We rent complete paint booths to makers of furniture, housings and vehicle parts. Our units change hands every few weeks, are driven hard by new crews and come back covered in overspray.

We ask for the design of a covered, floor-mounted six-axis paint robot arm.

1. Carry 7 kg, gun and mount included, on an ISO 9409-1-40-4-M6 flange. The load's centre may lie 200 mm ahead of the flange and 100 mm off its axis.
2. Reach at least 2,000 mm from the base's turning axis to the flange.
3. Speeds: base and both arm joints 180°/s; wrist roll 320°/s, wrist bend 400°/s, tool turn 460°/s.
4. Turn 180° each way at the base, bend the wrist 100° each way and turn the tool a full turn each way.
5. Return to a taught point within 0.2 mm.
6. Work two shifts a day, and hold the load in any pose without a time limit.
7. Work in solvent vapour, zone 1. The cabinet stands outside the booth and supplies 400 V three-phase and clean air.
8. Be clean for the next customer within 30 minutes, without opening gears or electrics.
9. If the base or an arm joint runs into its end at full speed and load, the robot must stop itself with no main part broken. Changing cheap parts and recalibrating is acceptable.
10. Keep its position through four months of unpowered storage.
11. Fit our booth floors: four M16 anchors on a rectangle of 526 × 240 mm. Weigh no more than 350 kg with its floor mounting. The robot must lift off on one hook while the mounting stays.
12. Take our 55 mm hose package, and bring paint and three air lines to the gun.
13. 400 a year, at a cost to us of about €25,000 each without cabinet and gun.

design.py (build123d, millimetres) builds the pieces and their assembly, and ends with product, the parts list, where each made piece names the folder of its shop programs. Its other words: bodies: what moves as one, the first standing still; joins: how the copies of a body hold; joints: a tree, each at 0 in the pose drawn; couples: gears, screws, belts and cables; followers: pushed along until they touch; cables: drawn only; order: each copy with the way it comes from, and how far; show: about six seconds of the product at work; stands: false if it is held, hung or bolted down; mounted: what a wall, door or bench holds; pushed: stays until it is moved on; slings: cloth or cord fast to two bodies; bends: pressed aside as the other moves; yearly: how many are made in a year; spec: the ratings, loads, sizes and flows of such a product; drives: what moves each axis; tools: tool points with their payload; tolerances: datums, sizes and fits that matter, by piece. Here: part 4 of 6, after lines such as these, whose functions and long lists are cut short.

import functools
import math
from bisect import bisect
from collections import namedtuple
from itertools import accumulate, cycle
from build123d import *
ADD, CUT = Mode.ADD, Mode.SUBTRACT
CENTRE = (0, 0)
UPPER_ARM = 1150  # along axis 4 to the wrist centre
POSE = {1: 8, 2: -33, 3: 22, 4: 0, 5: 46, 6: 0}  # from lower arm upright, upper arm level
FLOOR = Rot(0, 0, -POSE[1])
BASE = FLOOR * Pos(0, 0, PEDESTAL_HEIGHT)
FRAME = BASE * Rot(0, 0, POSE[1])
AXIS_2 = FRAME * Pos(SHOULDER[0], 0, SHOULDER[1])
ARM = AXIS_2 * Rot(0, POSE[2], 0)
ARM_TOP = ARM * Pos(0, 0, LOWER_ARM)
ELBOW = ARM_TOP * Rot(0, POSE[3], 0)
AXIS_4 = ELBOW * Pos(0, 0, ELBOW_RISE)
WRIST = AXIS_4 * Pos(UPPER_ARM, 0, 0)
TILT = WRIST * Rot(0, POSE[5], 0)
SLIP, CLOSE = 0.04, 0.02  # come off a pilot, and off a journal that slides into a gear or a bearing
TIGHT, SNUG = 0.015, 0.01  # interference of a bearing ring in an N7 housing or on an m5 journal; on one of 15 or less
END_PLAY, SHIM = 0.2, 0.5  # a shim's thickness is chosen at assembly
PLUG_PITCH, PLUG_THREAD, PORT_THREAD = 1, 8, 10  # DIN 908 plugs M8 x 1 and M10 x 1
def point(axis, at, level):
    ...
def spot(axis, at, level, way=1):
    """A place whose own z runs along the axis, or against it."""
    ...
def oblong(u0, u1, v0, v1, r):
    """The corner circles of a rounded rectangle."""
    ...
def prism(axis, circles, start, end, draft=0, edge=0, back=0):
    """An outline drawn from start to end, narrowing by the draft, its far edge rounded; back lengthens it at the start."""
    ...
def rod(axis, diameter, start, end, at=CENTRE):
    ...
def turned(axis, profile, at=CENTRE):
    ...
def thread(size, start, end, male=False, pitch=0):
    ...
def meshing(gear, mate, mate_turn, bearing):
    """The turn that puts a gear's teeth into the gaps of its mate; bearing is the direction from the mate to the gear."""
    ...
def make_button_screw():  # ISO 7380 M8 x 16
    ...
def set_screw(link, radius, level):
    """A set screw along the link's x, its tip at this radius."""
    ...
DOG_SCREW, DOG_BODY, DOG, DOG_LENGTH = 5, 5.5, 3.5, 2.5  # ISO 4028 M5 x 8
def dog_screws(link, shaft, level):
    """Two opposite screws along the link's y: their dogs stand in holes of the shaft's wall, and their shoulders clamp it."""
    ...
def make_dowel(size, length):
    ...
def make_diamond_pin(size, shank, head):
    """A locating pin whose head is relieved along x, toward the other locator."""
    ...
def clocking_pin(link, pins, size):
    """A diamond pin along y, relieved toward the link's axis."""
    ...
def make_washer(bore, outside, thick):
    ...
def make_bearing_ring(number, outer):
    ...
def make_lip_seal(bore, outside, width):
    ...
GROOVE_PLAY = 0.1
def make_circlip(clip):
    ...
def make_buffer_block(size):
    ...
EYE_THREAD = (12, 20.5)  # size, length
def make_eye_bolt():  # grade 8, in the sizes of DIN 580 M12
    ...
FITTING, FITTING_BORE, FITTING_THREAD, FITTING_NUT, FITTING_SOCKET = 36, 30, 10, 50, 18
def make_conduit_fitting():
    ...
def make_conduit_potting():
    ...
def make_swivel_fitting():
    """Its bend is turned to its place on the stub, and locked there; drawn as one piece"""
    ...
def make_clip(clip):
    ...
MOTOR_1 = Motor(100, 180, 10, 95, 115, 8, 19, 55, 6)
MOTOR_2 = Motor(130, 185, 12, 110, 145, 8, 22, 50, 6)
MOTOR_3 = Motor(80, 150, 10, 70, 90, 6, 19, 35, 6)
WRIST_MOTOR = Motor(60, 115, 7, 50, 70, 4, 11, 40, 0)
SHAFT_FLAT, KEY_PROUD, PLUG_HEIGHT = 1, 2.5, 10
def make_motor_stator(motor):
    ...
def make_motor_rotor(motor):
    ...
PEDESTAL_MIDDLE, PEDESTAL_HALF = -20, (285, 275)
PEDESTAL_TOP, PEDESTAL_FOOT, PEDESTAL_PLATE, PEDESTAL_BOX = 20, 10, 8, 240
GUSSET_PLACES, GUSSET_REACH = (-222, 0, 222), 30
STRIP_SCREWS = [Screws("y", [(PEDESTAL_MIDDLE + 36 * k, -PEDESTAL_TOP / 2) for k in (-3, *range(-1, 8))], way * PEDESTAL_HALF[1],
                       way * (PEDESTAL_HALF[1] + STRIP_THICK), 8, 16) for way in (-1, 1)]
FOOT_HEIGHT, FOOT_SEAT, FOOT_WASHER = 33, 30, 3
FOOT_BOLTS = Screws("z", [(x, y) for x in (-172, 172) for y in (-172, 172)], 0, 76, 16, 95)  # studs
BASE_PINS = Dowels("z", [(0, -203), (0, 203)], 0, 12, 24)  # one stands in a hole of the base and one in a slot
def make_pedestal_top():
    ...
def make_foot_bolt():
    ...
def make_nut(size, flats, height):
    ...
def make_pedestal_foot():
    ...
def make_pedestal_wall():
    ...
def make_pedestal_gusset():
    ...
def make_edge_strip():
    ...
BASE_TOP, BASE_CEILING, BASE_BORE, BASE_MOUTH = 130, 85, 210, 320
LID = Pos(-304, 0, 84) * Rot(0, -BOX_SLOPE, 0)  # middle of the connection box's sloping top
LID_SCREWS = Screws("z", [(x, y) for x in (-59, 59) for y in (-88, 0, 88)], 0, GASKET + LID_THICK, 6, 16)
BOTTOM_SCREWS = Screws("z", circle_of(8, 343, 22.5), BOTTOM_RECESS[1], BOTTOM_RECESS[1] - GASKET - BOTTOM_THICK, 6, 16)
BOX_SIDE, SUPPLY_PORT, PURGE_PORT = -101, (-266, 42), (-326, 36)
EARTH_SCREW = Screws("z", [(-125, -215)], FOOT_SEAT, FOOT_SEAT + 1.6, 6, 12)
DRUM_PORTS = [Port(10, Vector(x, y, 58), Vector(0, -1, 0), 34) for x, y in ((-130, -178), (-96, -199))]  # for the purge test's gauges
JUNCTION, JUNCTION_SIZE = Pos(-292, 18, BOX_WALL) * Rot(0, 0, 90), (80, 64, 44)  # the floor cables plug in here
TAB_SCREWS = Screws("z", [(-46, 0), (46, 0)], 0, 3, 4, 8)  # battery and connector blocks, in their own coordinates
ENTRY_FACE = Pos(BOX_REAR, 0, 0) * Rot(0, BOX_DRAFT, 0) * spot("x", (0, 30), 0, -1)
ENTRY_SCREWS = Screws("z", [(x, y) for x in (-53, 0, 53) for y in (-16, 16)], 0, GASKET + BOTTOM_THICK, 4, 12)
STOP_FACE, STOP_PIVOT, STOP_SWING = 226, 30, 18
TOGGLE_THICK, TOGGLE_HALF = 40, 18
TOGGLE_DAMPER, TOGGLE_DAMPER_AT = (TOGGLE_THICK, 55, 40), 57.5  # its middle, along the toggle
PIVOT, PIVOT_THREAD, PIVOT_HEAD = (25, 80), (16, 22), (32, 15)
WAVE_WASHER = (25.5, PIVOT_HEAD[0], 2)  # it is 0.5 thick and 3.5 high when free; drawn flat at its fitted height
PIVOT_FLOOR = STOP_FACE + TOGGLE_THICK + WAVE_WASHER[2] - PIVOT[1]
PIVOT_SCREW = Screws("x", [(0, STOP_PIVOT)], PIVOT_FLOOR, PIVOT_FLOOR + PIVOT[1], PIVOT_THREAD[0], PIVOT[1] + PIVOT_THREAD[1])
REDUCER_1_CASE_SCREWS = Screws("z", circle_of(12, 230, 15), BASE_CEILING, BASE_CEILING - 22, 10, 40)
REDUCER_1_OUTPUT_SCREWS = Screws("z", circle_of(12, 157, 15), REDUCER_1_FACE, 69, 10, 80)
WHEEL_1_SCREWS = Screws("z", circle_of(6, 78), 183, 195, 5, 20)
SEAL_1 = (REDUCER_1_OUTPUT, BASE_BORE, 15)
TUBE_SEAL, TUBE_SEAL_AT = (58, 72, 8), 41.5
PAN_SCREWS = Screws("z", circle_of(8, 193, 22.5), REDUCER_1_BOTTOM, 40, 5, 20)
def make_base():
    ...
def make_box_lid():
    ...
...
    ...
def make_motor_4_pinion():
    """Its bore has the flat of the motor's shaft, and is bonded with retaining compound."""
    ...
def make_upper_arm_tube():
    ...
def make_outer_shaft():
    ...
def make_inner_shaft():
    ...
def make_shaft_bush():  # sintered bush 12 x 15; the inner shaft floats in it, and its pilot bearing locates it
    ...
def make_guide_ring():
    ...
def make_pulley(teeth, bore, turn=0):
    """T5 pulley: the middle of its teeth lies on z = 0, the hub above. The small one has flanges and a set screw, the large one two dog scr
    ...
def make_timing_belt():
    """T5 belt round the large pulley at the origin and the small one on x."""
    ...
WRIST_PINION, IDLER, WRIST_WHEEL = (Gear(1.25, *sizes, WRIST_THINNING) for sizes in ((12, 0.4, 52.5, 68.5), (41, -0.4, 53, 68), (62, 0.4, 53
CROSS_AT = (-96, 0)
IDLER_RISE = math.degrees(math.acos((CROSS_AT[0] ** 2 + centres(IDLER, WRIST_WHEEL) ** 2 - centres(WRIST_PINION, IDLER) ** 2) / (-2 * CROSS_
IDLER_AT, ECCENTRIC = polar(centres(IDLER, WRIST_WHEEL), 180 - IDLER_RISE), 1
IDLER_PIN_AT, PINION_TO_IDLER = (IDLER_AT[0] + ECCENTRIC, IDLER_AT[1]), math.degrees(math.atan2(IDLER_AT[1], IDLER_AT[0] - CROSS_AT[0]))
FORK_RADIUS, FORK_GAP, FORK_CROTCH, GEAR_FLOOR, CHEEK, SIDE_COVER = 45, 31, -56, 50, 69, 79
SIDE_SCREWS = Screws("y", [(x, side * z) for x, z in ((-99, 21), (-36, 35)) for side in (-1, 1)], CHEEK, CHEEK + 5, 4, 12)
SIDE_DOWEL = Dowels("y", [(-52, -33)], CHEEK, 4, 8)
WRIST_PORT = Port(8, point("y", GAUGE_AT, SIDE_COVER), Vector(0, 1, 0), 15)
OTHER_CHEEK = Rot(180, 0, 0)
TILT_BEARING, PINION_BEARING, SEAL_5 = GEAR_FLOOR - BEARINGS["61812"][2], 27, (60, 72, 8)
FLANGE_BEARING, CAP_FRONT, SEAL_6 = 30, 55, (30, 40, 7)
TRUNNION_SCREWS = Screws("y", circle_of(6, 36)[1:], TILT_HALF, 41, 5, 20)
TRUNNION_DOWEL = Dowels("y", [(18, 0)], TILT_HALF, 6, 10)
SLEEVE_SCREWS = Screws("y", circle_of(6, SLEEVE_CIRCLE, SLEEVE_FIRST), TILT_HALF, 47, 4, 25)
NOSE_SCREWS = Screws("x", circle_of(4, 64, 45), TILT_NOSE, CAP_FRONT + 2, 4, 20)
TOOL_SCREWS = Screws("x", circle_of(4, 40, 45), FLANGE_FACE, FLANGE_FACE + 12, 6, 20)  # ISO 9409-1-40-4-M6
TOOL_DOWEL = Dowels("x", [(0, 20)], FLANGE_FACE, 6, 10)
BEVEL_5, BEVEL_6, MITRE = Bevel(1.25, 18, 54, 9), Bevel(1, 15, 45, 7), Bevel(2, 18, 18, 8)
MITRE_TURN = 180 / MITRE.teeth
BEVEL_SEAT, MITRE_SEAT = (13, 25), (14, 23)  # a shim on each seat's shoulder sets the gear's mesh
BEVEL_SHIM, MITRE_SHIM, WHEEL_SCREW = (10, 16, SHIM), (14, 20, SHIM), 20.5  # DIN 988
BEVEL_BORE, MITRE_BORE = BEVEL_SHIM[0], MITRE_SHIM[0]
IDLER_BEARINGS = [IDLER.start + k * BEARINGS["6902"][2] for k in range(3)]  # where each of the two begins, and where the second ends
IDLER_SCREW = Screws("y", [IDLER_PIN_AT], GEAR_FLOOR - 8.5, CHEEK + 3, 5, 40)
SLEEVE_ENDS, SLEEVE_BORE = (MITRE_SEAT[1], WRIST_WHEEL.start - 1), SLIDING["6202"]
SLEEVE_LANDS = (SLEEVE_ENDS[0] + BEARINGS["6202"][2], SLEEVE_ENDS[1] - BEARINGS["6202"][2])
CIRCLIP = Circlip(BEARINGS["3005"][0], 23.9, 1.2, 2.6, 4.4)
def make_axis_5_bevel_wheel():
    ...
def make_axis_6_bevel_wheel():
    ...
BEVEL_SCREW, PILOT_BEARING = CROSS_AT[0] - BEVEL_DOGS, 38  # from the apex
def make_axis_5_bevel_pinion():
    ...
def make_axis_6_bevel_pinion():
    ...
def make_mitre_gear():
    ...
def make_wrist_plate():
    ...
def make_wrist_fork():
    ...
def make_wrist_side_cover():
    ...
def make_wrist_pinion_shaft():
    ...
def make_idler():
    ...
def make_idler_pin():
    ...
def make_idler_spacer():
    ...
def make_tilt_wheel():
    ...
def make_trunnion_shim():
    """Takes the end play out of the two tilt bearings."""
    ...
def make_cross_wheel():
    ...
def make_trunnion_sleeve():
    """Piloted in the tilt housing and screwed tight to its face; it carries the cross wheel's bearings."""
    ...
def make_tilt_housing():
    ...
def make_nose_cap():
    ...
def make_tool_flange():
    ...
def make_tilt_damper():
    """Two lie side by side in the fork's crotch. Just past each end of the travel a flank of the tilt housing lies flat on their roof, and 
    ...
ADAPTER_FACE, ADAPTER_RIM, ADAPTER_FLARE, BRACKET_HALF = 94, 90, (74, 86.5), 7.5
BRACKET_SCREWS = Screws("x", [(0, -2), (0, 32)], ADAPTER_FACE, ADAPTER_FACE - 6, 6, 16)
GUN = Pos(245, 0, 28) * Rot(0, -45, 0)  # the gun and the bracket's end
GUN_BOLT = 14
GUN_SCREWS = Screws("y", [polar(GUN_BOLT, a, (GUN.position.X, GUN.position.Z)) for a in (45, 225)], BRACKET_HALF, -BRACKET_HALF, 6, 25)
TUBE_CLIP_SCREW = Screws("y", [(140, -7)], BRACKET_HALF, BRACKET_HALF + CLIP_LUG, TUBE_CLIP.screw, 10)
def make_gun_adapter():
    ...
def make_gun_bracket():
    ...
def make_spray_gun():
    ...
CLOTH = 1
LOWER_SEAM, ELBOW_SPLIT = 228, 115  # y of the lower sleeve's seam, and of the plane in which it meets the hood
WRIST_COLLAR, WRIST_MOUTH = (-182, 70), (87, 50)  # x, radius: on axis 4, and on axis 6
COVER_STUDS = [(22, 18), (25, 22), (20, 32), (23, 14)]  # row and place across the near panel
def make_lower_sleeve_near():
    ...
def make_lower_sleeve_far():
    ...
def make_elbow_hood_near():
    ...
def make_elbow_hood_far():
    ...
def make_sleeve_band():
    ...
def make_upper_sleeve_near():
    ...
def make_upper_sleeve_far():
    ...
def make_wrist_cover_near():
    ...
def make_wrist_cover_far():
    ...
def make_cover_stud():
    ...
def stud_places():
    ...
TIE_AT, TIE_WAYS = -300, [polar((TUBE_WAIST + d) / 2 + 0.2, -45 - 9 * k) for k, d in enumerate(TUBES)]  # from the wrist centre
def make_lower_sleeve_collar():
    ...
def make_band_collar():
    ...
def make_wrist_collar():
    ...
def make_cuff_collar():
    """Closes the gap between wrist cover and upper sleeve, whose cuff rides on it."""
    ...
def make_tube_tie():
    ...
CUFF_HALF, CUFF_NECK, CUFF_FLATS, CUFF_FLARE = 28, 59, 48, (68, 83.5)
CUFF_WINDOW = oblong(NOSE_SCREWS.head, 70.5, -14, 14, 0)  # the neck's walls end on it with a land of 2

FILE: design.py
def make_cuff_ring():
    """Flares round the gun adapter, and holds the wrist cover's mouth behind a bead. Its neck is open above and below, so that it never meets the fork."""
    x, rim, bore = WRIST_MOUTH[0], 2 * (WRIST_MOUTH[1] - CLOTH), ADAPTER_RIM + 3
    with BuildPart() as part:
        add(prism("x", oblong(-CUFF_HALF, CUFF_HALF, -CUFF_HALF, CUFF_HALF, 5), CAP_FRONT, NOSE_SCREWS.head))
        add(rod("x", CUFF_NECK, CAP_FRONT, x) & prism("x", oblong(-rim, rim, -CUFF_FLATS / 2, CUFF_FLATS / 2, 0), CAP_FRONT, x))
        add(turned("x", [(0, CUFF_FLARE[0]), (CUFF_FLATS - 1, CUFF_FLARE[0]), (rim, CUFF_FLARE[1]), (rim, x), (rim + 7, x), (rim + 7, x + 2.5, 1), (0, x + 2.5)]))
        add(turned("x", [(0, CAP_FRONT), (51.6, CAP_FRONT), (51.6, ADAPTER_FLARE[0] - 1), (bore, ADAPTER_FLARE[1] - 0.7), (bore, x + 3), (0, x + 3)]), mode=CUT)
        add(prism("z", CUFF_WINDOW, -CUFF_HALF, CUFF_HALF), mode=CUT)
        add(NOSE_SCREWS.holes(30) + NOSE_SCREWS.limiter_holes(CAP_FRONT), mode=CUT)
    return part.part


# ---------------------------------------------------------------- places of the moving parts
PINION_1_TURN = meshing(PINION_1, WHEEL_1, 0, -90)
LAYSHAFT_TURN = meshing(LAYSHAFT_PINION, WHEEL_4, 0, LAYSHAFT_BEARING)
MOTOR_4_TURN = meshing(MOTOR_4_PINION, FIRST_WHEEL, LAYSHAFT_TURN, MOTOR_4_BEARING)

TOGGLE = BASE * Pos(STOP_FACE, 0, STOP_PIVOT)
SHAFT_1 = FRAME * Pos(*MOTOR_1_AT) * Rot(0, 0, PINION_1_TURN)
SHAFT_4 = AXIS_4 * Pos(0, *MOTOR_4_AT) * Rot(MOTOR_4_TURN, 0, 0)
LAY = AXIS_4 * Pos(0, *LAYSHAFT_AT) * Rot(LAYSHAFT_TURN, 0, 0)
BELT = {n: AXIS_4 * Rot(BELT_BEARINGS[n], 0, 0) * spot("x", CENTRE, BELT_LEVELS[n]) for n in (5, 6)}
DRIVING = {n: BELT[n] * Pos(BELT_CENTRES, 0, 0) for n in (5, 6)}
STATOR = {1: FRAME * spot("z", MOTOR_1_AT, DECK, -1) * Rot(0, 0, -90), 2: AXIS_2 * spot("y", CENTRE, DRIVE_2.motor_face) * Rot(0, 0, 90),
          3: ELBOW * spot("y", CENTRE, DRIVE_3.motor_face), 4: AXIS_4 * spot("x", MOTOR_4_AT, BOX_FRONT),
          5: AXIS_4 * spot("x", BELT_MOTOR_AT[5], BOX_BACK, -1) * Rot(0, 0, -90), 6: AXIS_4 * spot("x", BELT_MOTOR_AT[6], BOX_BACK, -1)}
ROTOR = {1: SHAFT_1 * spot("z", CENTRE, DECK, -1), 2: STATOR[2], 3: STATOR[3], 4: SHAFT_4 * spot("x", CENTRE, BOX_FRONT),
         **{n: DRIVING[n] * spot("z", CENTRE, BOX_BACK - BELT_LEVELS[n], -1) for n in (5, 6)}}
DRIVE_PLACES = [(2, AXIS_2, ARM, DRIVE_2), (3, ELBOW, ARM_TOP, DRIVE_3)]  # axis, the gear cover's link, the output's link
TOGGLE_DAMPERS = [TOGGLE * Rot(-side * STOP_SWING, 0, 0) * spot("y", (TOGGLE_THICK / 2, TOGGLE_DAMPER_AT), side * (TOGGLE_HALF + TOGGLE_DAMPER[2]), -side) for side in (-1, 1)]
STOP_DAMPERS = [ELBOW * Rot(0, -angle, 0) * spot("z", (DRIVE_3.stop_radius, WEDGE_TOP - DAMPER[1] / 2), -side * WEDGE_OFFSET, side)
                for side, angle in ((-1, -WEDGE_ANGLE), (1, BACKSTOP_ANGLE))]
INDEX, GUIDE = AXIS_2 * index_place(), ARM * Pos(0, 0, GUIDE_LEVEL)
GUIDE_CLIPS = [GUIDE * spot("y", s.points[0], s.face, s.way) * Rot(0, 0, 180) for s in (CONDUIT_CLIP_SCREW, ARM_CLIP_SCREW)]
CROSS = TILT * OTHER_CHEEK * Rot(0, -MITRE_TURN, 0)
Train = namedtuple("Train", "cheek idler pinion turn shaft bevel")


def wrist_train(cheek, wheel_turn, pair):
    """The gears of one cheek, each turned into mesh with the next. The pinion shaft's flat faces the fork's open back."""
    idler = meshing(IDLER, WRIST_WHEEL, wheel_turn, 180 - IDLER_RISE)
    pinion = 150 + meshing(WRIST_PINION, IDLER, idler, PINION_TO_IDLER - 180)
    turn = (180 - (pinion - 180) * pair.mate) / pair.teeth % (360 / pair.teeth)
    shaft = cheek * Rot(turn, 0, 0)
    return Train(cheek, cheek * Pos(point("y", IDLER_AT, 0)) * Rot(0, -idler, 0), cheek * Pos(*CROSS_AT) * Rot(0, -pinion, 0), turn, shaft, shaft * spot("x", CENTRE, CROSS_AT[0], -1))


TRAIN = {5: wrist_train(WRIST, -POSE[5], BEVEL_5), 6: wrist_train(WRIST * OTHER_CHEEK, POSE[5] + MITRE_TURN, BEVEL_6)}
CHEEKS = [train.cheek for train in TRAIN.values()]
DRIVEN = {n: TRAIN[n].shaft * spot("x", CENTRE, BELT_LEVELS[n] - UPPER_ARM, way) for n, way in HUB_SIDE.items()}
MITRES = [CROSS * spot("y", CENTRE, 0), TILT * spot("x", CENTRE, 0)]
BEARING_PLACES = {
    "Spindle": ("61914", [AXIS_4 * spot("x", CENTRE, x) for x in SPINDLE_BEARINGS]),
    "Layshaft": ("6000", [AXIS_4 * spot("x", LAYSHAFT_AT, x) for x in (LAYSHAFT_ENDS[0], CASE_FLOOR)]),
    "Shaft": ("6904", [AXIS_4 * spot("x", CENTRE, BELT_RIM), WRIST * spot("x", CENTRE, WRIST_PLATE_BACK, -1)]),
    "Pilot": ("688", [TRAIN[5].bevel * Pos(0, 0, PILOT_BEARING)]),
    "Pinion": ("6001", [cheek * spot("y", CROSS_AT, PINION_BEARING) for cheek in CHEEKS]),
    "Cover": ("6000", [cheek * spot("y", CROSS_AT, CHEEK) for cheek in CHEEKS]),
    "Idler": ("6902", [cheek * spot("y", IDLER_AT, y) for y in IDLER_BEARINGS[:2] for cheek in CHEEKS]),
    "Tilt": ("61812", [cheek * spot("y", CENTRE, TILT_BEARING) for cheek in CHEEKS]),
    "Cross": ("6202", [CROSS * spot("y", CENTRE, y) for y in (SLEEVE_ENDS[0], SLEEVE_LANDS[1])]),
    "Flange": ("3005", [TILT * spot("x", CENTRE, FLANGE_BEARING)]),
}
PEDESTAL = FLOOR * Pos(PEDESTAL_MIDDLE, 0, 0)
PEDESTAL_SIDES = [PEDESTAL * Rot(0, 0, 90 * k) * Pos(0, -PEDESTAL_BOX, PEDESTAL_FOOT) for k in range(4)]
FITTINGS = [BASE * spot("y", SUPPLY_PORT, BOX_SIDE, -1), FRAME * spot("y", FRAME_PORT, GEAR_SEAT_2), ELBOW * spot("y", LOBE_AT, ELBOW_FAR) * Rot(0, 0, 185)]
PURGE_VALVE = BASE * spot("y", PURGE_PORT, BOX_SIDE, -1)
FRAME_CLIP = FRAME * spot("y", HOSE_SCREWS.points[0], HOSE_SCREWS.head, -1) * Rot(0, 0, HOSE_SLOPE + 90)
GUN_CLIP = TILT * spot("y", TUBE_CLIP_SCREW.points[0], TUBE_CLIP_SCREW.face) * Rot(0, 0, 90)
TEST_PORTS = [(FRAME, FRAME_TEST_PORT), *((BASE, port) for port in DRUM_PORTS)]
GREASE_PORTS = [(FRAME, FILL_1), (FRAME, DRAIN_1), *((link, on_rim(drive, a)) for _, link, _, drive in DRIVE_PLACES for a in GREASE_BEARINGS),
                *((AXIS_4, port) for port in CASE_PORTS), *((cheek, WRIST_PORT) for cheek in CHEEKS)]  # two for each of axes 1 to 4, and two for the wrist
BATTERY, CONNECTORS = (FRAME * spot("x", at, REAR_INSIDE) for at in (BATTERY_AT, CONNECTORS_AT))
MEASURING, BRAKE_BOARD = FRAME * spot("y", MEASURING_AT, MEASURING_SEAT), FRAME * spot("x", BRAKE_BOARD_AT, REAR_INSIDE + STANDOFF)
SECOND_PIN = AXIS_4 * Location(Plane(point("x", CASE_PINS[1], HOUSING_DOWELS.face), x_dir=Vector(0, *CASE_PINS[0]) - Vector(0, *CASE_PINS[1]), z_dir=(1, 0, 0)))
SLEEVE = AXIS_2 * Pos(0, LOWER_SEAM, 0)


def rings(name, outer):
    number, places = BEARING_PLACES[name]
    return [place * make_bearing_ring(number, outer) for place in places]


if __name__ == "__main__":
    assembly = Compound(children=[
        PEDESTAL * make_pedestal_foot(),  # Pedestal foot-1
        *[side * make_pedestal_wall() for side in PEDESTAL_SIDES],  # Pedestal wall
        *[side * Pos(x, 0, 0) * make_pedestal_gusset() for side in PEDESTAL_SIDES for x in GUSSET_PLACES],  # Pedestal gusset
        BASE * make_pedestal_top(),  # Pedestal top-1
        *[BASE * Pos(0, min(s.face, s.head), 0) * make_edge_strip() for s in STRIP_SCREWS],  # Edge strip
        *[screw for s in STRIP_SCREWS for screw in s.fitted(BASE, make_button_screw())],  # Strip screw
        *BASE_PINS.fitted(BASE),  # Base dowel
        BASE * make_base(),  # Base-1
        *[BASE * Pos(*p, FOOT_SEAT) * make_washer(17, 30, FOOT_WASHER) for p in FOOT_BOLTS.points],  # Foot washer
        *FOOT_BOLTS.fitted(BASE, make_foot_bolt()),  # Foot bolt
        *[BASE * Pos(*p, FOOT_SEAT + FOOT_WASHER) * make_nut(FOOT_BOLTS.size, 24, 14.8) for p in FOOT_BOLTS.points],  # Foot nut
        BASE * Pos(*EARTH_SCREW.points[0], FOOT_SEAT) * make_washer(6.4, 12, 1.6),  # Earth washer-1
        *EARTH_SCREW.fitted(BASE),  # Earth screw
        BASE * LID * make_box_lid_gasket(),  # Box lid gasket-1
        BASE * LID * make_box_lid(),  # Box lid-1
        *LID_SCREWS.fitted(BASE * LID),  # Lid screw
        BASE * make_bottom_gasket(),  # Bottom gasket-1
        BASE * make_bottom_plate(),  # Bottom plate-1
        *BOTTOM_SCREWS.fitted(BASE),  # Bottom screw
        *[place * make_conduit_fitting() for place in FITTINGS[:2]],  # Conduit fitting
        FITTINGS[0] * make_conduit_potting(),  # Conduit potting-1
        FITTINGS[2] * make_swivel_fitting(),  # Swivel fitting-1
        BASE * JUNCTION * make_tabbed_case(JUNCTION_SIZE),  # Base connector-1
        *TAB_SCREWS.fitted(BASE * JUNCTION),  # Base connector screw
        PURGE_VALVE * make_purge_valve(),  # Purge valve-1
        BASE * ENTRY_FACE * make_entry_gasket(),  # Entry gasket-1
        BASE * ENTRY_FACE * make_entry_plate(),  # Entry plate-1
        *ENTRY_SCREWS.fitted(BASE * ENTRY_FACE),  # Entry screw
        *[place * make_buffer_block(TOGGLE_DAMPER) for place in TOGGLE_DAMPERS],  # Toggle damper
        TOGGLE * make_stop_toggle(),  # Stop toggle-1
        TOGGLE * spot("x", CENTRE, TOGGLE_THICK) * make_washer(*WAVE_WASHER),  # Wave washer-1
        BASE * spot("x", PIVOT_SCREW.points[0], PIVOT_FLOOR) * make_toggle_screw(),  # Toggle screw-1
        BASE * make_reducer_1_case(),  # Reducer 1 case-1
        FRAME * make_reducer_1_output(),  # Reducer 1 output-1
        FRAME * make_reducer_1_input(),  # Reducer 1 input-1
        *REDUCER_1_CASE_SCREWS.fitted(BASE),  # Reducer 1 case screw
        *REDUCER_1_OUTPUT_SCREWS.fitted(FRAME),  # Reducer 1 output screw
        BASE * spot("z", CENTRE, BASE_TOP - 1, -1) * make_lip_seal(*SEAL_1),  # Axis 1 seal-1
        FRAME * make_axis_1_wheel(),  # Axis 1 wheel-1
        *WHEEL_1_SCREWS.fitted(FRAME),  # Axis 1 wheel screw
        SHAFT_1 * make_axis_1_pinion(),  # Axis 1 pinion-1
        set_screw(SHAFT_1 * Rot(0, 0, 180), MOTOR_1.shaft / 2, PINION_1_SCREW),  # Pinion set screw-1
        STATOR[1] * make_motor_stator(MOTOR_1),  # Motor 1 stator-1
        ROTOR[1] * make_motor_rotor(MOTOR_1),  # Motor 1 rotor-1
        *MOTOR_1_SCREWS.fitted(FRAME),  # Motor 1 screw
        FRAME * make_gear_case(),  # Gear case-1
        FRAME * make_cable_tube(),  # Cable tube-1
        BASE * Pos(0, 0, TUBE_SEAL_AT) * make_lip_seal(*TUBE_SEAL),  # Cable tube seal-1
        BASE * make_pan_gasket(),  # Pan gasket-1
        BASE * make_grease_pan(),  # Grease pan-1
        *PAN_SCREWS.fitted(BASE),  # Pan screw
        *CABLE_TUBE_SCREWS.fitted(FRAME),  # Cable tube screw
        FRAME * make_frame(),  # Frame-1
        FRAME * Pos(*FRAME_DOWEL.points[0], FRAME_FOOT) * Rot(0, 0, 90) * make_diamond_pin(FRAME_DOWEL.size, 13.75, 13.75),  # Frame diamond pin-1
        *FRAME_SCREWS.fitted(FRAME),  # Frame screw
        FRAME * Pos(*EYE_AT, EYE_SEAT) * make_eye_bolt(),  # Eye bolt-1
        *[port.fitted(link) for link, port in TEST_PORTS],  # Screw plug
        *[port.fitted(link) for link, port in GREASE_PORTS],  # Grease plug
        FRAME * make_motor_1_gasket(),  # Motor 1 gasket-1
        FRAME * make_motor_1_cover(),  # Motor 1 cover-1
        *COVER_1_SCREWS.fitted(FRAME),  # Cover 1 screw
        FRAME * make_motor_2_gasket(),  # Motor 2 gasket-1
        FRAME * make_motor_2_cover(),  # Motor 2 cover-1
        *COVER_2_SCREWS.fitted(FRAME),  # Cover 2 screw
        MEASURING * make_measurement_board(),  # Measurement board-1
        *MEASURING_SCREWS.fitted(FRAME),  # Measurement board screw
        FRAME * make_rear_gasket(),  # Rear gasket-1
        FRAME * make_rear_cover(),  # Rear cover-1
        *REAR_SCREWS.fitted(FRAME),  # Rear cover screw
        *[FRAME * spot("x", p, REAR_SCREWS.head, -1) * make_brake_button() for p in BUTTONS],  # Brake button
        *[FRAME * spot("x", p, REAR_INSIDE) * make_nut(BUTTON, *BUTTON_NUT) for p in BUTTONS],  # Button nut
        *[FRAME * spot("x", p, REAR_INSIDE) * make_standoff() for p in BRAKE_POSTS.points],  # Standoff
        BRAKE_BOARD * make_brake_board(),  # Brake board-1
        *BRAKE_POSTS.fitted(FRAME),  # Brake board screw
        BATTERY * make_tabbed_case(BATTERY_SIZE),  # Battery-1
        CONNECTORS * make_tabbed_case(BLOCK_SIZE),  # Connector block-1
        *[screw for place in (BATTERY, CONNECTORS) for screw in TAB_SCREWS.fitted(place)],  # Tab screw
        FRAME * make_paint_valve_block(),  # Paint valve block-1
        *VALVE_SCREWS.fitted(FRAME),  # Valve block screw
        FRAME_CLIP * make_clip(HOSE_CLIP),  # Hose clip-1
        *HOSE_SCREWS.fitted(FRAME),  # Hose clip screw
        AXIS_2 * make_axis_2_gear_cover(),  # Axis 2 gear cover-1
        *GEAR_COVER_SCREWS[2].fitted(AXIS_2),  # Gear cover 2 screw
        STATOR[2] * make_motor_stator(MOTOR_2),  # Motor 2 stator-1
        ROTOR[2] * make_motor_rotor(MOTOR_2),  # Motor 2 rotor-1
        *drive_motor_screws(DRIVE_2).fitted(AXIS_2),  # Motor 2 screw
        ROTOR[2] * make_reducer_input(DRIVE_2),  # Reducer 2 input-1
        AXIS_2 * make_reducer_case(DRIVE_2),  # Reducer 2 case-1
        ARM * make_reducer_output(DRIVE_2),  # Reducer 2 output-1
        *DRIVE_2.case_screws.fitted(AXIS_2),  # Reducer 2 case screw
        *DRIVE_2.output_screws.fitted(ARM),  # Reducer 2 output screw
        *hub_washers(HUBS[0]),  # Shoulder washer
        ARM * make_axis_2_sector_plate(),  # Axis 2 sector plate-1
        *[set_screw(ROTOR[n] * Rot(0, 0, 180), motor.shaft / 2, INPUT_SCREW) for n, motor in ((2, MOTOR_2), (3, MOTOR_3))],  # Input set screw
        *[clocking_pin(link, cover_pin(drive), CLOCKING_PIN) for _, link, _, drive in DRIVE_PLACES],  # Gear cover pin
        *[clocking_pin(link, hub_pin(drive), CLOCKING_PIN) for _, _, link, drive in DRIVE_PLACES],  # Hub pin
        INDEX * make_index_plate(),  # Index plate-1
        *INDEX_SCREWS.fitted(INDEX),  # Index screw
        AXIS_2 * make_stop_block(),  # Stop block-1
        *STOP_BLOCK_DOWEL._replace(size=STOP_BLOCK_DOWEL.size + TIGHT).fitted(AXIS_2),  # Stop block dowel
        *STOP_BLOCK_SCREWS.fitted(AXIS_2),  # Stop block screw
        *[AXIS_2 * spot("x", BUFFER_AT, side * STOP_WEB_HALF, side) * make_stop_buffer() for side in (1, -1)],  # Stop buffer
        ARM * spot("y", STOP_PIN_AT, hub_face(HUBS[1]), -1) * make_stop_pin(),  # Stop pin-1
        ELBOW * make_stop_wedge(),  # Stop wedge-1
        *WEDGE_DOWELS._replace(size=WEDGE_DOWELS.size + SNUG).fitted(ELBOW),  # Wedge dowel
        *WEDGE_SCREWS.fitted(ELBOW),  # Wedge screw
        *[place * make_buffer_block(DAMPER) for place in STOP_DAMPERS],  # Stop damper
        ARM * make_lower_arm(),  # Lower arm-1
        ARM * Pos(0, ARM_OUTSIDE, 0) * make_shoulder_cap(),  # Shoulder cap-1
        ARM_TOP * Pos(0, ARM_OUTSIDE, 0) * make_elbow_cap(),  # Elbow cap-1
        GUIDE * make_conduit_guide(),  # Conduit guide-1
        *GUIDE_SCREWS.fitted(GUIDE),  # Guide screw
        GUIDE_CLIPS[0] * make_clip(CONDUIT_CLIP),  # Conduit clip-1
        *CONDUIT_CLIP_SCREW.fitted(GUIDE),  # Conduit clip screw
        *ARM_CLIP_SCREW.fitted(GUIDE),  # Arm clip screw
        ARM_TOP * make_axis_3_sector_plate(),  # Axis 3 sector plate-1
        *DRIVE_3.output_screws.fitted(ARM_TOP),  # Reducer 3 output screw
        *hub_washers(HUBS[1]),  # Elbow washer
        ARM_TOP * make_reducer_output(DRIVE_3),  # Reducer 3 output-1
        ELBOW * make_reducer_case(DRIVE_3),  # Reducer 3 case-1
        ROTOR[3] * make_reducer_input(DRIVE_3),  # Reducer 3 input-1
        *DRIVE_3.case_screws.fitted(ELBOW),  # Reducer 3 case screw
        STATOR[3] * make_motor_stator(MOTOR_3),  # Motor 3 stator-1
        ROTOR[3] * make_motor_rotor(MOTOR_3),  # Motor 3 rotor-1
        *drive_motor_screws(DRIVE_3).fitted(ELBOW),  # Motor 3 screw
        ELBOW * make_axis_3_gear_cover(),  # Axis 3 gear cover-1
        *GEAR_COVER_SCREWS[3].fitted(ELBOW),  # Gear cover 3 screw
        ELBOW * make_elbow_housing(),  # Elbow housing-1
        ELBOW * make_motor_3_gasket(),  # Motor 3 gasket-1
        ELBOW * make_motor_3_cover(),  # Motor 3 cover-1
        *COVER_3_SCREWS.fitted(ELBOW),  # Cover 3 screw
        *[STATOR[n] * make_motor_stator(WRIST_MOTOR) for n in (4, 5, 6)],  # Wrist motor stator
        *[ROTOR[n] * make_motor_rotor(WRIST_MOTOR) for n in (4, 5, 6)],  # Wrist motor rotor
        *MOTOR_4_SCREWS.fitted(AXIS_4),  # Motor 4 screw
        *[screw for s in BELT_MOTOR_SCREWS for screw in s.fitted(AXIS_4)],  # Belt motor screw
        *[DRIVING[n] * Pos(0, 0, NUT_PLATE_FACE - BELT_LEVELS[n]) * make_nut_plate() for n in (5, 6)],  # Nut plate

        AXIS_4 * make_belt_plate(),  # Belt plate-1
        *BELT_PLATE_SCREWS.fitted(AXIS_4),  # Belt plate screw
        *[place * make_pulley(SMALL_PULLEY, WRIST_MOTOR.shaft) for place in DRIVING.values()],  # Motor pulley
        *[set_screw(place, WRIST_MOTOR.shaft / 2 - SHAFT_FLAT, PULLEY_SCREW) for place in DRIVING.values()],  # Motor pulley set screw
        DRIVEN[5] * make_pulley(LARGE_PULLEY, OUTER_SHAFT[0], -TRAIN[5].turn),  # Axis 5 pulley-1
        DRIVEN[6] * make_pulley(LARGE_PULLEY, INNER_SHAFT[0], TRAIN[6].turn),  # Axis 6 pulley-1
        *[screw for n, shaft in ((5, OUTER_SHAFT), (6, INNER_SHAFT)) for screw in dog_screws(DRIVEN[n], shaft[0], PULLEY_SCREW)],  # Shaft pulley set screw
        *[place * make_timing_belt() for place in BELT.values()],  # Timing belt
        AXIS_4 * make_belt_cover(),  # Belt cover-1
        *BELT_COVER_SCREWS.fitted(AXIS_4),  # Belt cover screw
        AXIS_4 * make_gear_plate(),  # Gear plate-1
        AXIS_4 * spot("x", CENTRE, BOX_FRONT + 2) * make_lip_seal(*SHAFT_SEAL),  # Shaft seal-1
        *HOUSING_DOWELS._replace(points=CASE_PINS[:1]).fitted(AXIS_4),  # Housing dowel
        *[SECOND_PIN * Rot(turn, 0, 0) * Pos(0, 0, PLATE / 2) * make_diamond_pin(*HOUSING_PIN) for turn in (0, 180)],  # Housing diamond pin
        *BELT_PINS._replace(points=BELT_PINS.points[:1]).fitted(AXIS_4),  # Belt plate dowel
        AXIS_4 * spot("x", BELT_PINS.points[1], BOX_BACK) * make_diamond_pin(*HOUSING_PIN),  # Belt plate pin-1
        SHAFT_4 * make_motor_4_pinion(),  # Motor 4 pinion-1
        LAY * make_layshaft(),  # Layshaft-1
        LAY * make_layshaft_wheel(),  # Layshaft wheel-1
        *LAYSHAFT_PIN.fitted(LAY),  # Layshaft pin
        *rings("Layshaft", False),  # Layshaft bearing inner
        *rings("Layshaft", True),  # Layshaft bearing outer
        AXIS_4 * make_axis_4_case(),  # Axis 4 case-1
        *CASE_SCREWS.fitted(AXIS_4),  # Axis 4 case screw
        *rings("Spindle", False),  # Spindle bearing inner
        *rings("Spindle", True),  # Spindle bearing outer
        AXIS_4 * spot("x", CENTRE, CASE_NOSE - 1, -1) * make_lip_seal(*SEAL_4),  # Axis 4 seal-1
        AXIS_4 * make_axis_4_wheel(),  # Axis 4 wheel-1
        *WHEEL_4_SCREWS.fitted(AXIS_4),  # Axis 4 wheel screw
        AXIS_4 * make_spindle_shim(),  # Spindle shim-1
        AXIS_4 * make_spindle(),  # Spindle-1
        AXIS_4 * spot("x", CENTRE, SPINDLE_SEAL_END, -1) * make_lip_seal(*SPINDLE_SEAL),  # Spindle seal-1
        *SPINDLE_SCREWS.fitted(AXIS_4),  # Spindle screw
        AXIS_4 * Pos(SPINDLE_FLANGE[1], 0, 0) * make_upper_arm_tube(),  # Upper arm tube-1
        TRAIN[5].shaft * Pos(-UPPER_ARM, 0, 0) * make_outer_shaft(),  # Outer shaft-1
        TRAIN[6].shaft * Pos(-UPPER_ARM, 0, 0) * make_inner_shaft(),  # Inner shaft-1
        AXIS_4 * Pos(OUTER_SHAFT_ENDS[0], 0, 0) * make_shaft_bush(),  # Shaft bush-1
        *[AXIS_4 * Pos(x, 0, 0) * make_guide_ring() for x in GUIDE_RINGS],  # Guide ring
        *[AXIS_4 * spot("x", CENTRE, *place) * make_circlip(SHAFT_CIRCLIP) for place in SHAFT_GROOVES],  # Shaft circlip
        WRIST * spot("x", CENTRE, WRIST_PLATE_BACK) * make_circlip(BORE_CIRCLIP),  # Bore circlip-1
        *rings("Shaft", False),  # Shaft bearing inner
        *rings("Shaft", True),  # Shaft bearing outer
        *rings("Pilot", False),  # Pilot bearing inner
        *rings("Pilot", True),  # Pilot bearing outer
        TRAIN[5].bevel * make_axis_5_bevel_pinion(),  # Axis 5 bevel pinion-1
        *dog_screws(TRAIN[5].bevel, OUTER_SHAFT[0], BEVEL_SCREW),  # Bevel set screw
        TRAIN[6].bevel * make_axis_6_bevel_pinion(),  # Axis 6 bevel pinion-1
        TRAIN[6].shaft * Pos(SHAFT_PIN, 0, -INNER_SHAFT[0] / 2) * make_dowel(3, INNER_SHAFT[0]),  # Shaft pin-1
        TRAIN[5].pinion * spot("y", CENTRE, 0) * make_axis_5_bevel_wheel(),  # Axis 5 bevel wheel-1
        TRAIN[6].pinion * spot("y", CENTRE, 0) * make_axis_6_bevel_wheel(),  # Axis 6 bevel wheel-1
        *[train.pinion * spot("y", CENTRE, BEVEL_SEAT[1], -1) * make_washer(*BEVEL_SHIM) for train in TRAIN.values()],  # Bevel shim
        *[set_screw(train.pinion * spot("y", CENTRE, 0), (BEVEL_BORE - CLOSE) / 2 - SHAFT_FLAT, WHEEL_SCREW) for train in TRAIN.values()],  # Wheel set screw
        WRIST * make_wrist_plate(),  # Wrist plate-1
        WRIST * make_wrist_fork(),  # Wrist fork-1
        *FORK_SCREWS.fitted(WRIST),  # Fork screw
        *[cheek * make_tilt_damper() for cheek in CHEEKS],  # Tilt damper
        *[train.pinion * make_wrist_pinion_shaft() for train in TRAIN.values()],  # Wrist pinion shaft
        *rings("Pinion", False),  # Pinion bearing inner
        *rings("Pinion", True),  # Pinion bearing outer
        *[train.idler * make_idler() for train in TRAIN.values()],  # Idler
        *[cheek * Pos(point("y", IDLER_PIN_AT, 0)) * make_idler_pin() for cheek in CHEEKS],  # Idler pin
        *[screw for cheek in CHEEKS for screw in IDLER_SCREW.fitted(cheek)],  # Idler screw
        *[cheek * Pos(point("y", IDLER_AT, 0)) * make_idler_spacer() for cheek in CHEEKS],  # Idler spacer
        *rings("Idler", False),  # Idler bearing inner
        *rings("Idler", True),  # Idler bearing outer
        *[cheek * make_wrist_side_cover() for cheek in CHEEKS],  # Wrist side cover
        *rings("Cover", False),  # Cover bearing inner
        *rings("Cover", True),  # Cover bearing outer
        *[dowel for cheek in CHEEKS for dowel in SIDE_DOWEL.fitted(cheek)],  # Side cover dowel
        *[screw for cheek in CHEEKS for screw in SIDE_SCREWS.fitted(cheek)],  # Side cover screw
        *rings("Tilt", False),  # Tilt bearing inner
        *rings("Tilt", True),  # Tilt bearing outer
        *[cheek * spot("y", CENTRE, FORK_GAP + 0.5) * make_lip_seal(*SEAL_5) for cheek in CHEEKS],  # Axis 5 seal
        TILT * make_tilt_housing(),  # Tilt housing-1
        TILT * make_tilt_wheel(),  # Tilt wheel-1
        TILT * make_trunnion_shim(),  # Trunnion shim-1
        *TRUNNION_DOWEL.fitted(TILT),  # Trunnion dowel
        *TRUNNION_SCREWS.fitted(TILT),  # Trunnion screw
        TILT * OTHER_CHEEK * make_trunnion_sleeve(),  # Trunnion sleeve-1
        *SLEEVE_SCREWS.fitted(TILT * OTHER_CHEEK),  # Trunnion sleeve screw
        CROSS * make_cross_wheel(),  # Cross wheel-1
        *rings("Cross", False),  # Cross bearing inner
        *rings("Cross", True),  # Cross bearing outer
        *[place * make_mitre_gear() for place in MITRES],  # Mitre gear
        *[place * Pos(0, 0, MITRE_SEAT[1] - SHIM) * make_washer(*MITRE_SHIM) for place in MITRES],  # Mitre shim
        TILT * make_nose_cap(),  # Nose cap-1
        TILT * make_cuff_ring(),  # Cuff ring-1
        *NOSE_SCREWS.limiters(TILT, CAP_FRONT),  # Cuff limiter
        *NOSE_SCREWS.fitted(TILT),  # Nose screw
        TILT * spot("x", CENTRE, CAP_FRONT - 0.5, -1) * make_lip_seal(*SEAL_6),  # Axis 6 seal-1
        *rings("Flange", False),  # Flange bearing inner
        *rings("Flange", True),  # Flange bearing outer
        TILT * spot("x", CENTRE, FLANGE_BEARING, -1) * make_circlip(CIRCLIP),  # Circlip-1
        TILT * make_tool_flange(),  # Tool flange-1
        *TOOL_DOWEL.fitted(TILT),  # Tool dowel
        TILT * make_gun_adapter(),  # Gun adapter-1
        *TOOL_SCREWS.fitted(TILT),  # Tool screw
        TILT * make_gun_bracket(),  # Gun bracket-1
        *BRACKET_SCREWS.fitted(TILT),  # Bracket screw
        TILT * GUN * make_spray_gun(),  # Spray gun-1
        *GUN_SCREWS.fitted(TILT),  # Gun screw
        *[place * make_clip(TUBE_CLIP) for place in (GUN_CLIP, GUIDE_CLIPS[1])],  # Tube clip
        *TUBE_CLIP_SCREW.fitted(TILT),  # Tube clip screw
        WRIST * Pos(TIE_AT, 0, 0) * make_tube_tie(),  # Tube tie-1
        SLEEVE * make_lower_sleeve_collar(),  # Lower sleeve collar-1
        SLEEVE * make_lower_sleeve_near(),  # Lower sleeve near-1
        SLEEVE * make_lower_sleeve_far(),  # Lower sleeve far-1
        ELBOW * make_elbow_hood_near(),  # Elbow hood near-1
        ELBOW * make_elbow_hood_far(),  # Elbow hood far-1
        AXIS_4 * make_band_collar(),  # Band collar-1
        *[AXIS_4 * Rot(turn, 0, 0) * make_sleeve_band() for turn in (0, 180)],  # Sleeve band
        ELBOW * make_upper_sleeve_near(),  # Upper sleeve near-1
        ELBOW * make_upper_sleeve_far(),  # Upper sleeve far-1
        WRIST * make_wrist_collar(),  # Wrist collar-1
        TILT * make_wrist_cover_near(),  # Wrist cover near-1
        TILT * make_wrist_cover_far(),  # Wrist cover far-1
        *[TILT * place * make_cover_stud() for place in stud_places()],  # Cover stud
        WRIST * make_cuff_collar(),  # Cuff collar-1
    ])


# ---------------------------------------------------------------- pieces
IRON, CAST_ALUMINIUM, ALUMINIUM, STEEL, ALLOY, C45 = "cast iron", "aluminium A356", "aluminium 6061-T6", "mild steel S235", "case-hardening steel 16MnCr5", "steel C45"
WHITE, DARK, YELLOW = "#e9ecec paint", "#222226 paint", "#d5dc55 fabric"
MADE = [
    (STEEL, "zinc steel", "Pedestal foot, Pedestal wall, Pedestal gusset, Pedestal top, Edge strip, Bottom plate, Nut plate"),
    ("structural steel S355", "blackened steel", "Stop toggle, Axis 2 sector plate, Axis 3 sector plate"),
    (STEEL, DARK, "Entry plate"),
    (IRON, DARK, "Base"),
    (IRON, WHITE, "Gear case"),
    (CAST_ALUMINIUM, WHITE, "Frame, Motor 1 cover, Motor 2 cover, Motor 3 cover, Belt cover, Lower arm, Elbow housing, Axis 4 case"),
    (ALUMINIUM, DARK, "Box lid"),
    (ALUMINIUM, WHITE, "Rear cover"),
    (ALUMINIUM, "aluminium", "Shoulder cap, Elbow cap, Conduit guide, Belt plate, Gear plate, Upper arm tube, Wrist plate, Wrist side cover, Nose cap, Gun adapter, Gun bracket, Grease pan"),
    ("aluminium 7075-T6", "aluminium", "Axis 2 gear cover, Axis 3 gear cover, Stop block, Wrist fork, Tilt housing"),
    (ALLOY, "steel", "Axis 1 wheel, Axis 1 pinion, Motor 4 pinion, Layshaft, Layshaft wheel, Axis 4 wheel, Wrist pinion shaft, Idler, Tilt wheel, Cross wheel"),
    ("alloy steel 42CrMo4", "blackened steel", "Stop pin, Stop wedge"),  # quenched and tempered bar
    (C45, "steel", "Outer shaft, Inner shaft, Idler pin, Idler spacer, Trunnion sleeve, Cable tube"),
    (C45, "blackened steel", "Spindle, Tool flange"),
    ("stainless steel 304", "steel", "Spindle shim, Trunnion shim"),
    ("brass C260", "brass", "Index plate"),
    ("rubber NBR", "black rubber", "Box lid gasket, Bottom gasket, Motor 1 gasket, Motor 2 gasket, Motor 3 gasket, Rear gasket, Entry gasket, Pan gasket, Tilt damper"),
    ("PA12", "black plastic", "Cuff ring"),
    ("FR4", "green plastic", "Measurement board, Brake board"),
    ("foam", "dark grey foam", "Lower sleeve collar, Band collar, Wrist collar, Cuff collar"),
    ("fabric", YELLOW, "Lower sleeve near, Lower sleeve far, Elbow hood near, Elbow hood far, Upper sleeve near, Upper sleeve far"),
    ("fabric", "#e4e6e0 fabric", "Sleeve band"),
    ("fabric", "#17171a fabric", "Wrist cover near, Wrist cover far"),
    ("cast polyurethane", "black plastic", "Conduit potting"),
]
CAP_SCREWS = {  # pattern, how often it occurs
    "Base connector screw": (TAB_SCREWS, 1), "Earth screw": (EARTH_SCREW, 1), "Lid screw": (LID_SCREWS, 1), "Bottom screw": (BOTTOM_SCREWS, 1),
    "Reducer 1 case screw": (REDUCER_1_CASE_SCREWS, 1), "Reducer 1 output screw": (REDUCER_1_OUTPUT_SCREWS, 1), "Axis 1 wheel screw": (WHEEL_1_SCREWS, 1),
    "Motor 1 screw": (MOTOR_1_SCREWS, 1), "Cable tube screw": (CABLE_TUBE_SCREWS, 1), "Frame screw": (FRAME_SCREWS, 1), "Cover 1 screw": (COVER_1_SCREWS, 1),
    "Cover 2 screw": (COVER_2_SCREWS, 1), "Cover 3 screw": (COVER_3_SCREWS, 1), "Measurement board screw": (MEASURING_SCREWS, 1), "Rear cover screw": (REAR_SCREWS, 1),
    "Brake board screw": (BRAKE_POSTS, 1), "Tab screw": (TAB_SCREWS, 2), "Valve block screw": (VALVE_SCREWS, 1), "Guide screw": (GUIDE_SCREWS, 1),
    **{name: (screws, 1) for n, drive in ((2, DRIVE_2), (3, DRIVE_3)) for name, screws in (
        (f"Gear cover {n} screw", GEAR_COVER_SCREWS[n]), (f"Motor {n} screw", drive_motor_screws(drive)),
        (f"Reducer {n} case screw", drive.case_screws), (f"Reducer {n} output screw", drive.output_screws))},
    "Motor 4 screw": (MOTOR_4_SCREWS, 1), "Belt motor screw": (BELT_MOTOR_SCREWS[0], 2), "Belt plate screw": (BELT_PLATE_SCREWS, 1),
    "Belt cover screw": (BELT_COVER_SCREWS, 1), "Axis 4 case screw": (CASE_SCREWS, 1), "Axis 4 wheel screw": (WHEEL_4_SCREWS, 1), "Spindle screw": (SPINDLE_SCREWS, 1),
    "Fork screw": (FORK_SCREWS, 1), "Side cover screw": (SIDE_SCREWS, 2), "Trunnion screw": (TRUNNION_SCREWS, 1), "Nose screw": (NOSE_SCREWS, 1),
    "Tool screw": (TOOL_SCREWS, 1), "Bracket screw": (BRACKET_SCREWS, 1), "Gun screw": (GUN_SCREWS, 1), "Tube clip screw": (TUBE_CLIP_SCREW, 1), "Hose clip screw": (HOSE_SCREWS, 1),
    "Stop block screw": (STOP_BLOCK_SCREWS, 1), "Index screw": (INDEX_SCREWS, 1), "Idler screw": (IDLER_SCREW, 2), "Trunnion sleeve screw": (SLEEVE_SCREWS, 1),
    "Entry screw": (ENTRY_SCREWS, 1), "Pan screw": (PAN_SCREWS, 1), "Wedge screw": (WEDGE_SCREWS, 1), "Conduit clip screw": (CONDUIT_CLIP_SCREW, 1), "Arm clip screw": (ARM_CLIP_SCREW, 1),
}
COUNT = {
    "Pedestal wall": 4, "Pedestal gusset": 4 * len(GUSSET_PLACES), "Strip screw": 2 * len(STRIP_SCREWS[0].points), "Standoff": 4, "Shaft pulley set screw": 4,
    "Wrist motor stator": 3, "Wrist motor rotor": 3, "Cuff limiter": len(NOSE_SCREWS.points), "Screw plug": len(TEST_PORTS), "Grease plug": len(GREASE_PORTS),
    "Cover stud": len(COVER_STUDS), "Wedge dowel": len(WEDGE_DOWELS.points), "Brake button": len(BUTTONS), "Button nut": len(BUTTONS), "Guide ring": len(GUIDE_RINGS),
    "Shoulder washer": len(DRIVE_2.output_screws.points), "Elbow washer": len(DRIVE_3.output_screws.points),
    **dict.fromkeys(["Foot bolt", "Foot washer", "Foot nut"], len(FOOT_BOLTS.points)),
    **dict.fromkeys(["Edge strip", "Base dowel", "Conduit fitting", "Input set screw", "Gear cover pin", "Hub pin", "Stop buffer", "Toggle damper", "Stop damper", "Motor pulley",
                     "Motor pulley set screw", "Timing belt", "Bevel set screw", "Bevel shim", "Wheel set screw", "Wrist pinion shaft", "Idler", "Idler pin", "Idler spacer", "Nut plate",
                     "Wrist side cover", "Side cover dowel", "Housing diamond pin", "Axis 5 seal", "Mitre gear", "Mitre shim", "Sleeve band", "Tilt damper",
                     "Shaft circlip", "Tube clip"], 2),
    **{name: len(screws.points) * times for name, (screws, times) in CAP_SCREWS.items()},
    **{f"{name} bearing {side}": len(places) for name, (_, places) in BEARING_PLACES.items() for side in ("inner", "outer")},
}
BEARING_DATA = {"6904": ("ball bearing 6904-2RS, 20 x 37 x 9", 10, 26), "3005": ("double-row angular contact ball bearing 3005-2RS, 25 x 47 x 16", 30, 80),
                "61812": ("ball bearing 61812-2RS, 60 x 78 x 10", 35, 70), "61914": ("ball bearing 61914-2RS, 70 x 100 x 16", 100, 240)}


def copies(names):
    """Every copy of the pieces named; a name that ends in its number stands for that copy alone."""
    return [copy for name in names.split(", ") for copy in ([name] if "-" in name else [f"{name}-{k + 1}" for k in range(COUNT.get(name, 1))])]


def bought(name, grams, material="steel", finish="steel", threads=(), **more):
    return {"bought": name, "grams": grams, "material": material, "finish": finish, **({"threads": list(threads)} if threads else {}), **more}


def servo(piece, rating, stator, rotor):
    name = f"AC servo motor 400 V {rating}, with 24 V brake, resolver, thermistor and shaft seal"
    return {f"{piece} stator": bought(name, stator, finish="black paint"), f"{piece} rotor": bought(name, rotor)}


def reducer(number, name, grams, output, driven, case=()):
    return {f"Reducer {number} {part}": bought(name, g, threads=threads) for part, g, threads in zip(("case", "output", "input"), grams, (case, output, driven))}


def radial(inner, outer, level):
    return [thread(4, (inner, 0, level), (outer, 0, level))]


def dog_threads(bore, hub, level):
    return [thread(DOG_SCREW, (0, way * bore / 2, level), (0, way * hub / 2, level)) for way in (1, -1)]


def stud(size, length, pitch=0):
    return [thread(size, (0, 0, 0), (0, 0, -length), male=True, pitch=pitch)]


def pulley(teeth, bore, grams):
    threads = radial(bore / 2, bore / 2 + PULLEY_WALL, PULLEY_SCREW) if teeth == SMALL_PULLEY else dog_threads(bore, bore + 2 * PULLEY_WALL, PULLEY_SCREW)
    return bought(f"timing pulley T5, {teeth} teeth, 10 mm belt, bore {bore}", grams, "aluminium", "aluminium", threads)


def pipe_clip(clip, grams):
    return bought(f"rubber-lined pipe clip DIN 3016, {clip.bore} x {clip.width}", grams, finish="blackened steel")


PIECES = {
    **{name: {"folder": name.lower().replace(" ", "_"), "material": material, "finish": finish} for material, finish, names in MADE for name in names.split(", ")},
    **{name: {"bought": f"ISO4762 M{screws.size}x{screws.length}"} for name, (screws, _) in CAP_SCREWS.items()},
    **{f"{name} set screw": {"bought": "ISO4026 M4x5"} for name in ("Pinion", "Input", "Motor pulley", "Wheel")},
    **{f"{name} set screw": bought("dog-point set screw ISO 4028 M5 x 8, 45H", 1, finish="blackened steel", threads=stud(DOG_SCREW, DOG_BODY)) for name in ("Shaft pulley", "Bevel")},
    **{name: {"bought": f"ISO2338 {pins.size}x{pins.length}"} for name, pins in (("Base dowel", BASE_PINS), ("Layshaft pin", LAYSHAFT_PIN), ("Housing dowel", HOUSING_DOWELS),
       ("Side cover dowel", SIDE_DOWEL), ("Trunnion dowel", TRUNNION_DOWEL), ("Tool dowel", TOOL_DOWEL), ("Belt plate dowel", BELT_PINS))},
    **{f"{name} bearing {side}": bought(BEARING_DATA[number][0], BEARING_DATA[number][1 + (side == "outer")]) if number in BEARING_DATA else {"bought": f"BEARING {number}"}
       for name, (number, _) in BEARING_PLACES.items() for side in ("inner", "outer")},
    **{f"{name} seal": bought("rotary shaft seal {} x {} x {}, type A, {}".format(*size, compound), grams, "rubber", "black rubber") for name, size, compound, grams in (
        ("Axis 1", SEAL_1, "nbr", 190), ("Cable tube", TUBE_SEAL, "nbr", 18), ("Shaft", SHAFT_SEAL, "nbr", 5), ("Axis 4", SEAL_4, "nbr", 40), ("Axis 5", SEAL_5, "fkm", 18),
        ("Axis 6", SEAL_6, "fkm", 7), ("Spindle", SPINDLE_SEAL, "nbr", 11))},
    **servo("Motor 1", "1.5 kW, 4.8 N m", 4400, 1500), **servo("Motor 2", "2 kW, 9.6 N m", 7000, 2600),
    **servo("Motor 3", "1 kW, 3.2 N m", 2500, 900), **servo("Wrist motor", "200 W, 0.64 N m, up to 5000 rpm", 1000, 300),
    **reducer(1, "hollow cycloidal reducer 59:1, 500 N m, with main bearings", (6400, 7600, 3000), (), WHEEL_1_SCREWS.listed(), PAN_SCREWS.listed()),
    **reducer(2, "cycloidal reducer 121:1, 1100 N m, with main bearings and seal", (4400, 9400, 400), DRIVE_2.output_screws.listed(), radial(-MOTOR_2.shaft / 2, -18, INPUT_SCREW)),
    **reducer(3, "cycloidal reducer 126:1, 410 N m, with main bearings and seal", (2200, 3800, 300), DRIVE_3.output_screws.listed(), radial(-MOTOR_3.shaft / 2, -18, INPUT_SCREW)),
    "Strip screw": {"bought": "ISO7380 M8x16", "finish": "zinc steel"}, "Foot washer": {"bought": "ISO7089 M16"}, "Earth washer": {"bought": "ISO7089 M6"},
    "Foot bolt": {"bought": f"ROD M{FOOT_BOLTS.size}x{FOOT_BOLTS.length}", "finish": "zinc steel"}, "Foot nut": {"bought": f"ISO4032 M{FOOT_BOLTS.size}"},
    "Shaft pin": {"bought": "ISO2338 3x12"}, "Shoulder washer": {"bought": "ISO7089 M10"}, "Elbow washer": {"bought": "ISO7089 M10"},
    "Wave washer": bought("wave spring washer {} x {} x 0.5, 3.5 high".format(*WAVE_WASHER), 1.2, "spring steel", "blackened spring steel"),
    **{name: bought(f"hardened and ground dowel pin {pins.size} m6 x {pins.length}, steel, ISO 8734", grams)
       for name, pins, grams in (("Stop block dowel", STOP_BLOCK_DOWEL, 47), ("Wedge dowel", WEDGE_DOWELS, 12))},
    "Frame diamond pin": bought("hardened and ground diamond locating pin 10 x 27.5", 15),
    **dict.fromkeys(["Housing diamond pin", "Belt plate pin"], bought("hardened and ground diamond locating pin {}, shank {}, head {}".format(*HOUSING_PIN), 2)),
    **dict.fromkeys(["Gear cover pin", "Hub pin"], bought("hardened and ground diamond locating pin {}, shank {}, head {}".format(*CLOCKING_PIN), 8)),
    "Toggle screw": bought("shoulder screw {} x {}, M{}, class 12.9".format(*PIVOT, PIVOT_THREAD[0]), 425, threads=stud(*PIVOT_THREAD)),
    "Eye bolt": bought("high-tensile eye bolt M12, grade 8, 1600 kg, alloy steel, zinc-plated", 170, finish="zinc steel", threads=stud(*EYE_THREAD)),
    **{name: bought(f"screw plug DIN 908 M{size} x {PLUG_PITCH}", grams, finish="zinc steel", threads=stud(size, PLUG_THREAD, PLUG_PITCH))
       for name, size, grams in (("Screw plug", FRAME_TEST_PORT.size, 8), ("Grease plug", FILL_1.size, 5))},

    "Conduit fitting": bought("conduit fitting M36 x 1.5 for conduit 40, nickel-plated, with strain relief, IP67", 240, "brass", "steel", stud(FITTING, FITTING_THREAD)),
    "Swivel fitting": bought("lockable swivel conduit fitting 45 degrees, M36 x 1.5 for conduit 40, with strain relief, IP67", 55, "PA6", "black plastic", stud(FITTING, FITTING_THREAD)),
    "Hose clip": pipe_clip(HOSE_CLIP, 75), "Conduit clip": pipe_clip(CONDUIT_CLIP, 45), "Tube clip": pipe_clip(TUBE_CLIP, 9),
    "Tube tie": bought("cable tie 7.6 x 450", 5, "PA6", "black plastic", flexible=True),
    "Cover stud": bought("flat-backed stud 10, nickel-plated, for bonding to cloth", 1, "brass", "chrome"),
    "Brake button": bought("panel push button 12 mm, momentary, flush, 24 V 2 A, IP67", 8, "stainless steel", "steel", stud(BUTTON, 12, BUTTON_PITCH)),
    "Button nut": bought("panel nut M12 x 0.75", 1.5, "brass", "steel", [thread(BUTTON, (0, 0, 0), (0, 0, BUTTON_NUT[1]), pitch=BUTTON_PITCH)]),
    "Purge valve": bought("purge outlet valve with pressure switch and its own lead, M20 x 1.5", 180, "aluminium", "aluminium", stud(20, FITTING_THREAD)),
    "Standoff": bought("hexagon standoff M3 x 10, male-female", 2, "brass", "brass", stud(3, 5) + [thread(3, (0, 0, STANDOFF), (0, 0, 2))]),
    "Cuff limiter": bought("compression limiter for M4, 5.5 x 2", 0.2, "brass", "brass"),
    "Battery": bought("lithium primary battery pack 7.2 V 2.6 Ah, potted with protection, fuse and 47 ohm limiter, with plug", 70, "ABS", "blue plastic"),
    "Connector block": bought("keyed connector block, 48 poles, 500 V 25 A, with air coupling", 150, "PA6", "grey plastic"),
    "Base connector": bought("keyed plug and socket, 48 poles, 500 V 25 A, with air coupling", 260, "PA6", "grey plastic"),
    "Paint valve block": bought("air-piloted paint regulator and valve block, 10 bar", 1200, "aluminium", "aluminium"),
    "Spray gun": bought("automatic air spray gun, nozzle 1.2", 750, "aluminium", "aluminium",
                        GUN_SCREWS._replace(points=[(side * GUN_BOLT, 0) for side in (1, -1)]).listed()),
    **{name: bought("polyurethane rubber buffer block {} x {} x {}, 95 Shore A".format(*size), grams, "rubber", finish)
       for name, size, grams, finish in (("Stop damper", DAMPER, 30, "#d8cba0 rubber"), ("Toggle damper", TOGGLE_DAMPER, 108, "black rubber"))},
    "Stop buffer": bought("polyurethane rubber buffer {} x {}, 95 Shore A, stud M{} x {}".format(*BUFFER, *BUFFER_STUD), 245, "rubber", "black rubber", stud(*BUFFER_STUD)),
    "Motor pulley": pulley(SMALL_PULLEY, WRIST_MOTOR.shaft, 18), "Axis 5 pulley": pulley(LARGE_PULLEY, OUTER_SHAFT[0], 140), "Axis 6 pulley": pulley(LARGE_PULLEY, INNER_SHAFT[0], 145),
    "Timing belt": bought("timing belt T5, 10 wide, endless, 300 long, 60 teeth", 7, "rubber", "black rubber", flexible=True),
    "Shaft bush": bought("sintered bronze plain bush 12 x 15 x 12", 5, "bronze", "brass"),
    "Guide ring": bought("split guide ring {} x {} x {}, bronze-filled PTFE".format(*GUIDE_RING), 1.5, "PTFE", "brown plastic", flexible=True),
    **{name: bought(f"{kind} {clip.seat} x {clip.thick}, groove {clip.groove} x {clip.thick + GROOVE_PLAY:g}", grams, "spring steel", "blackened spring steel") for name, kind, clip, grams in (
        ("Circlip", "shaft circlip DIN 471", CIRCLIP, 2), ("Shaft circlip", "shaft circlip DIN 471", SHAFT_CIRCLIP, 1.3), ("Bore circlip", "bore circlip DIN 472", BORE_CIRCLIP, 3.7))},
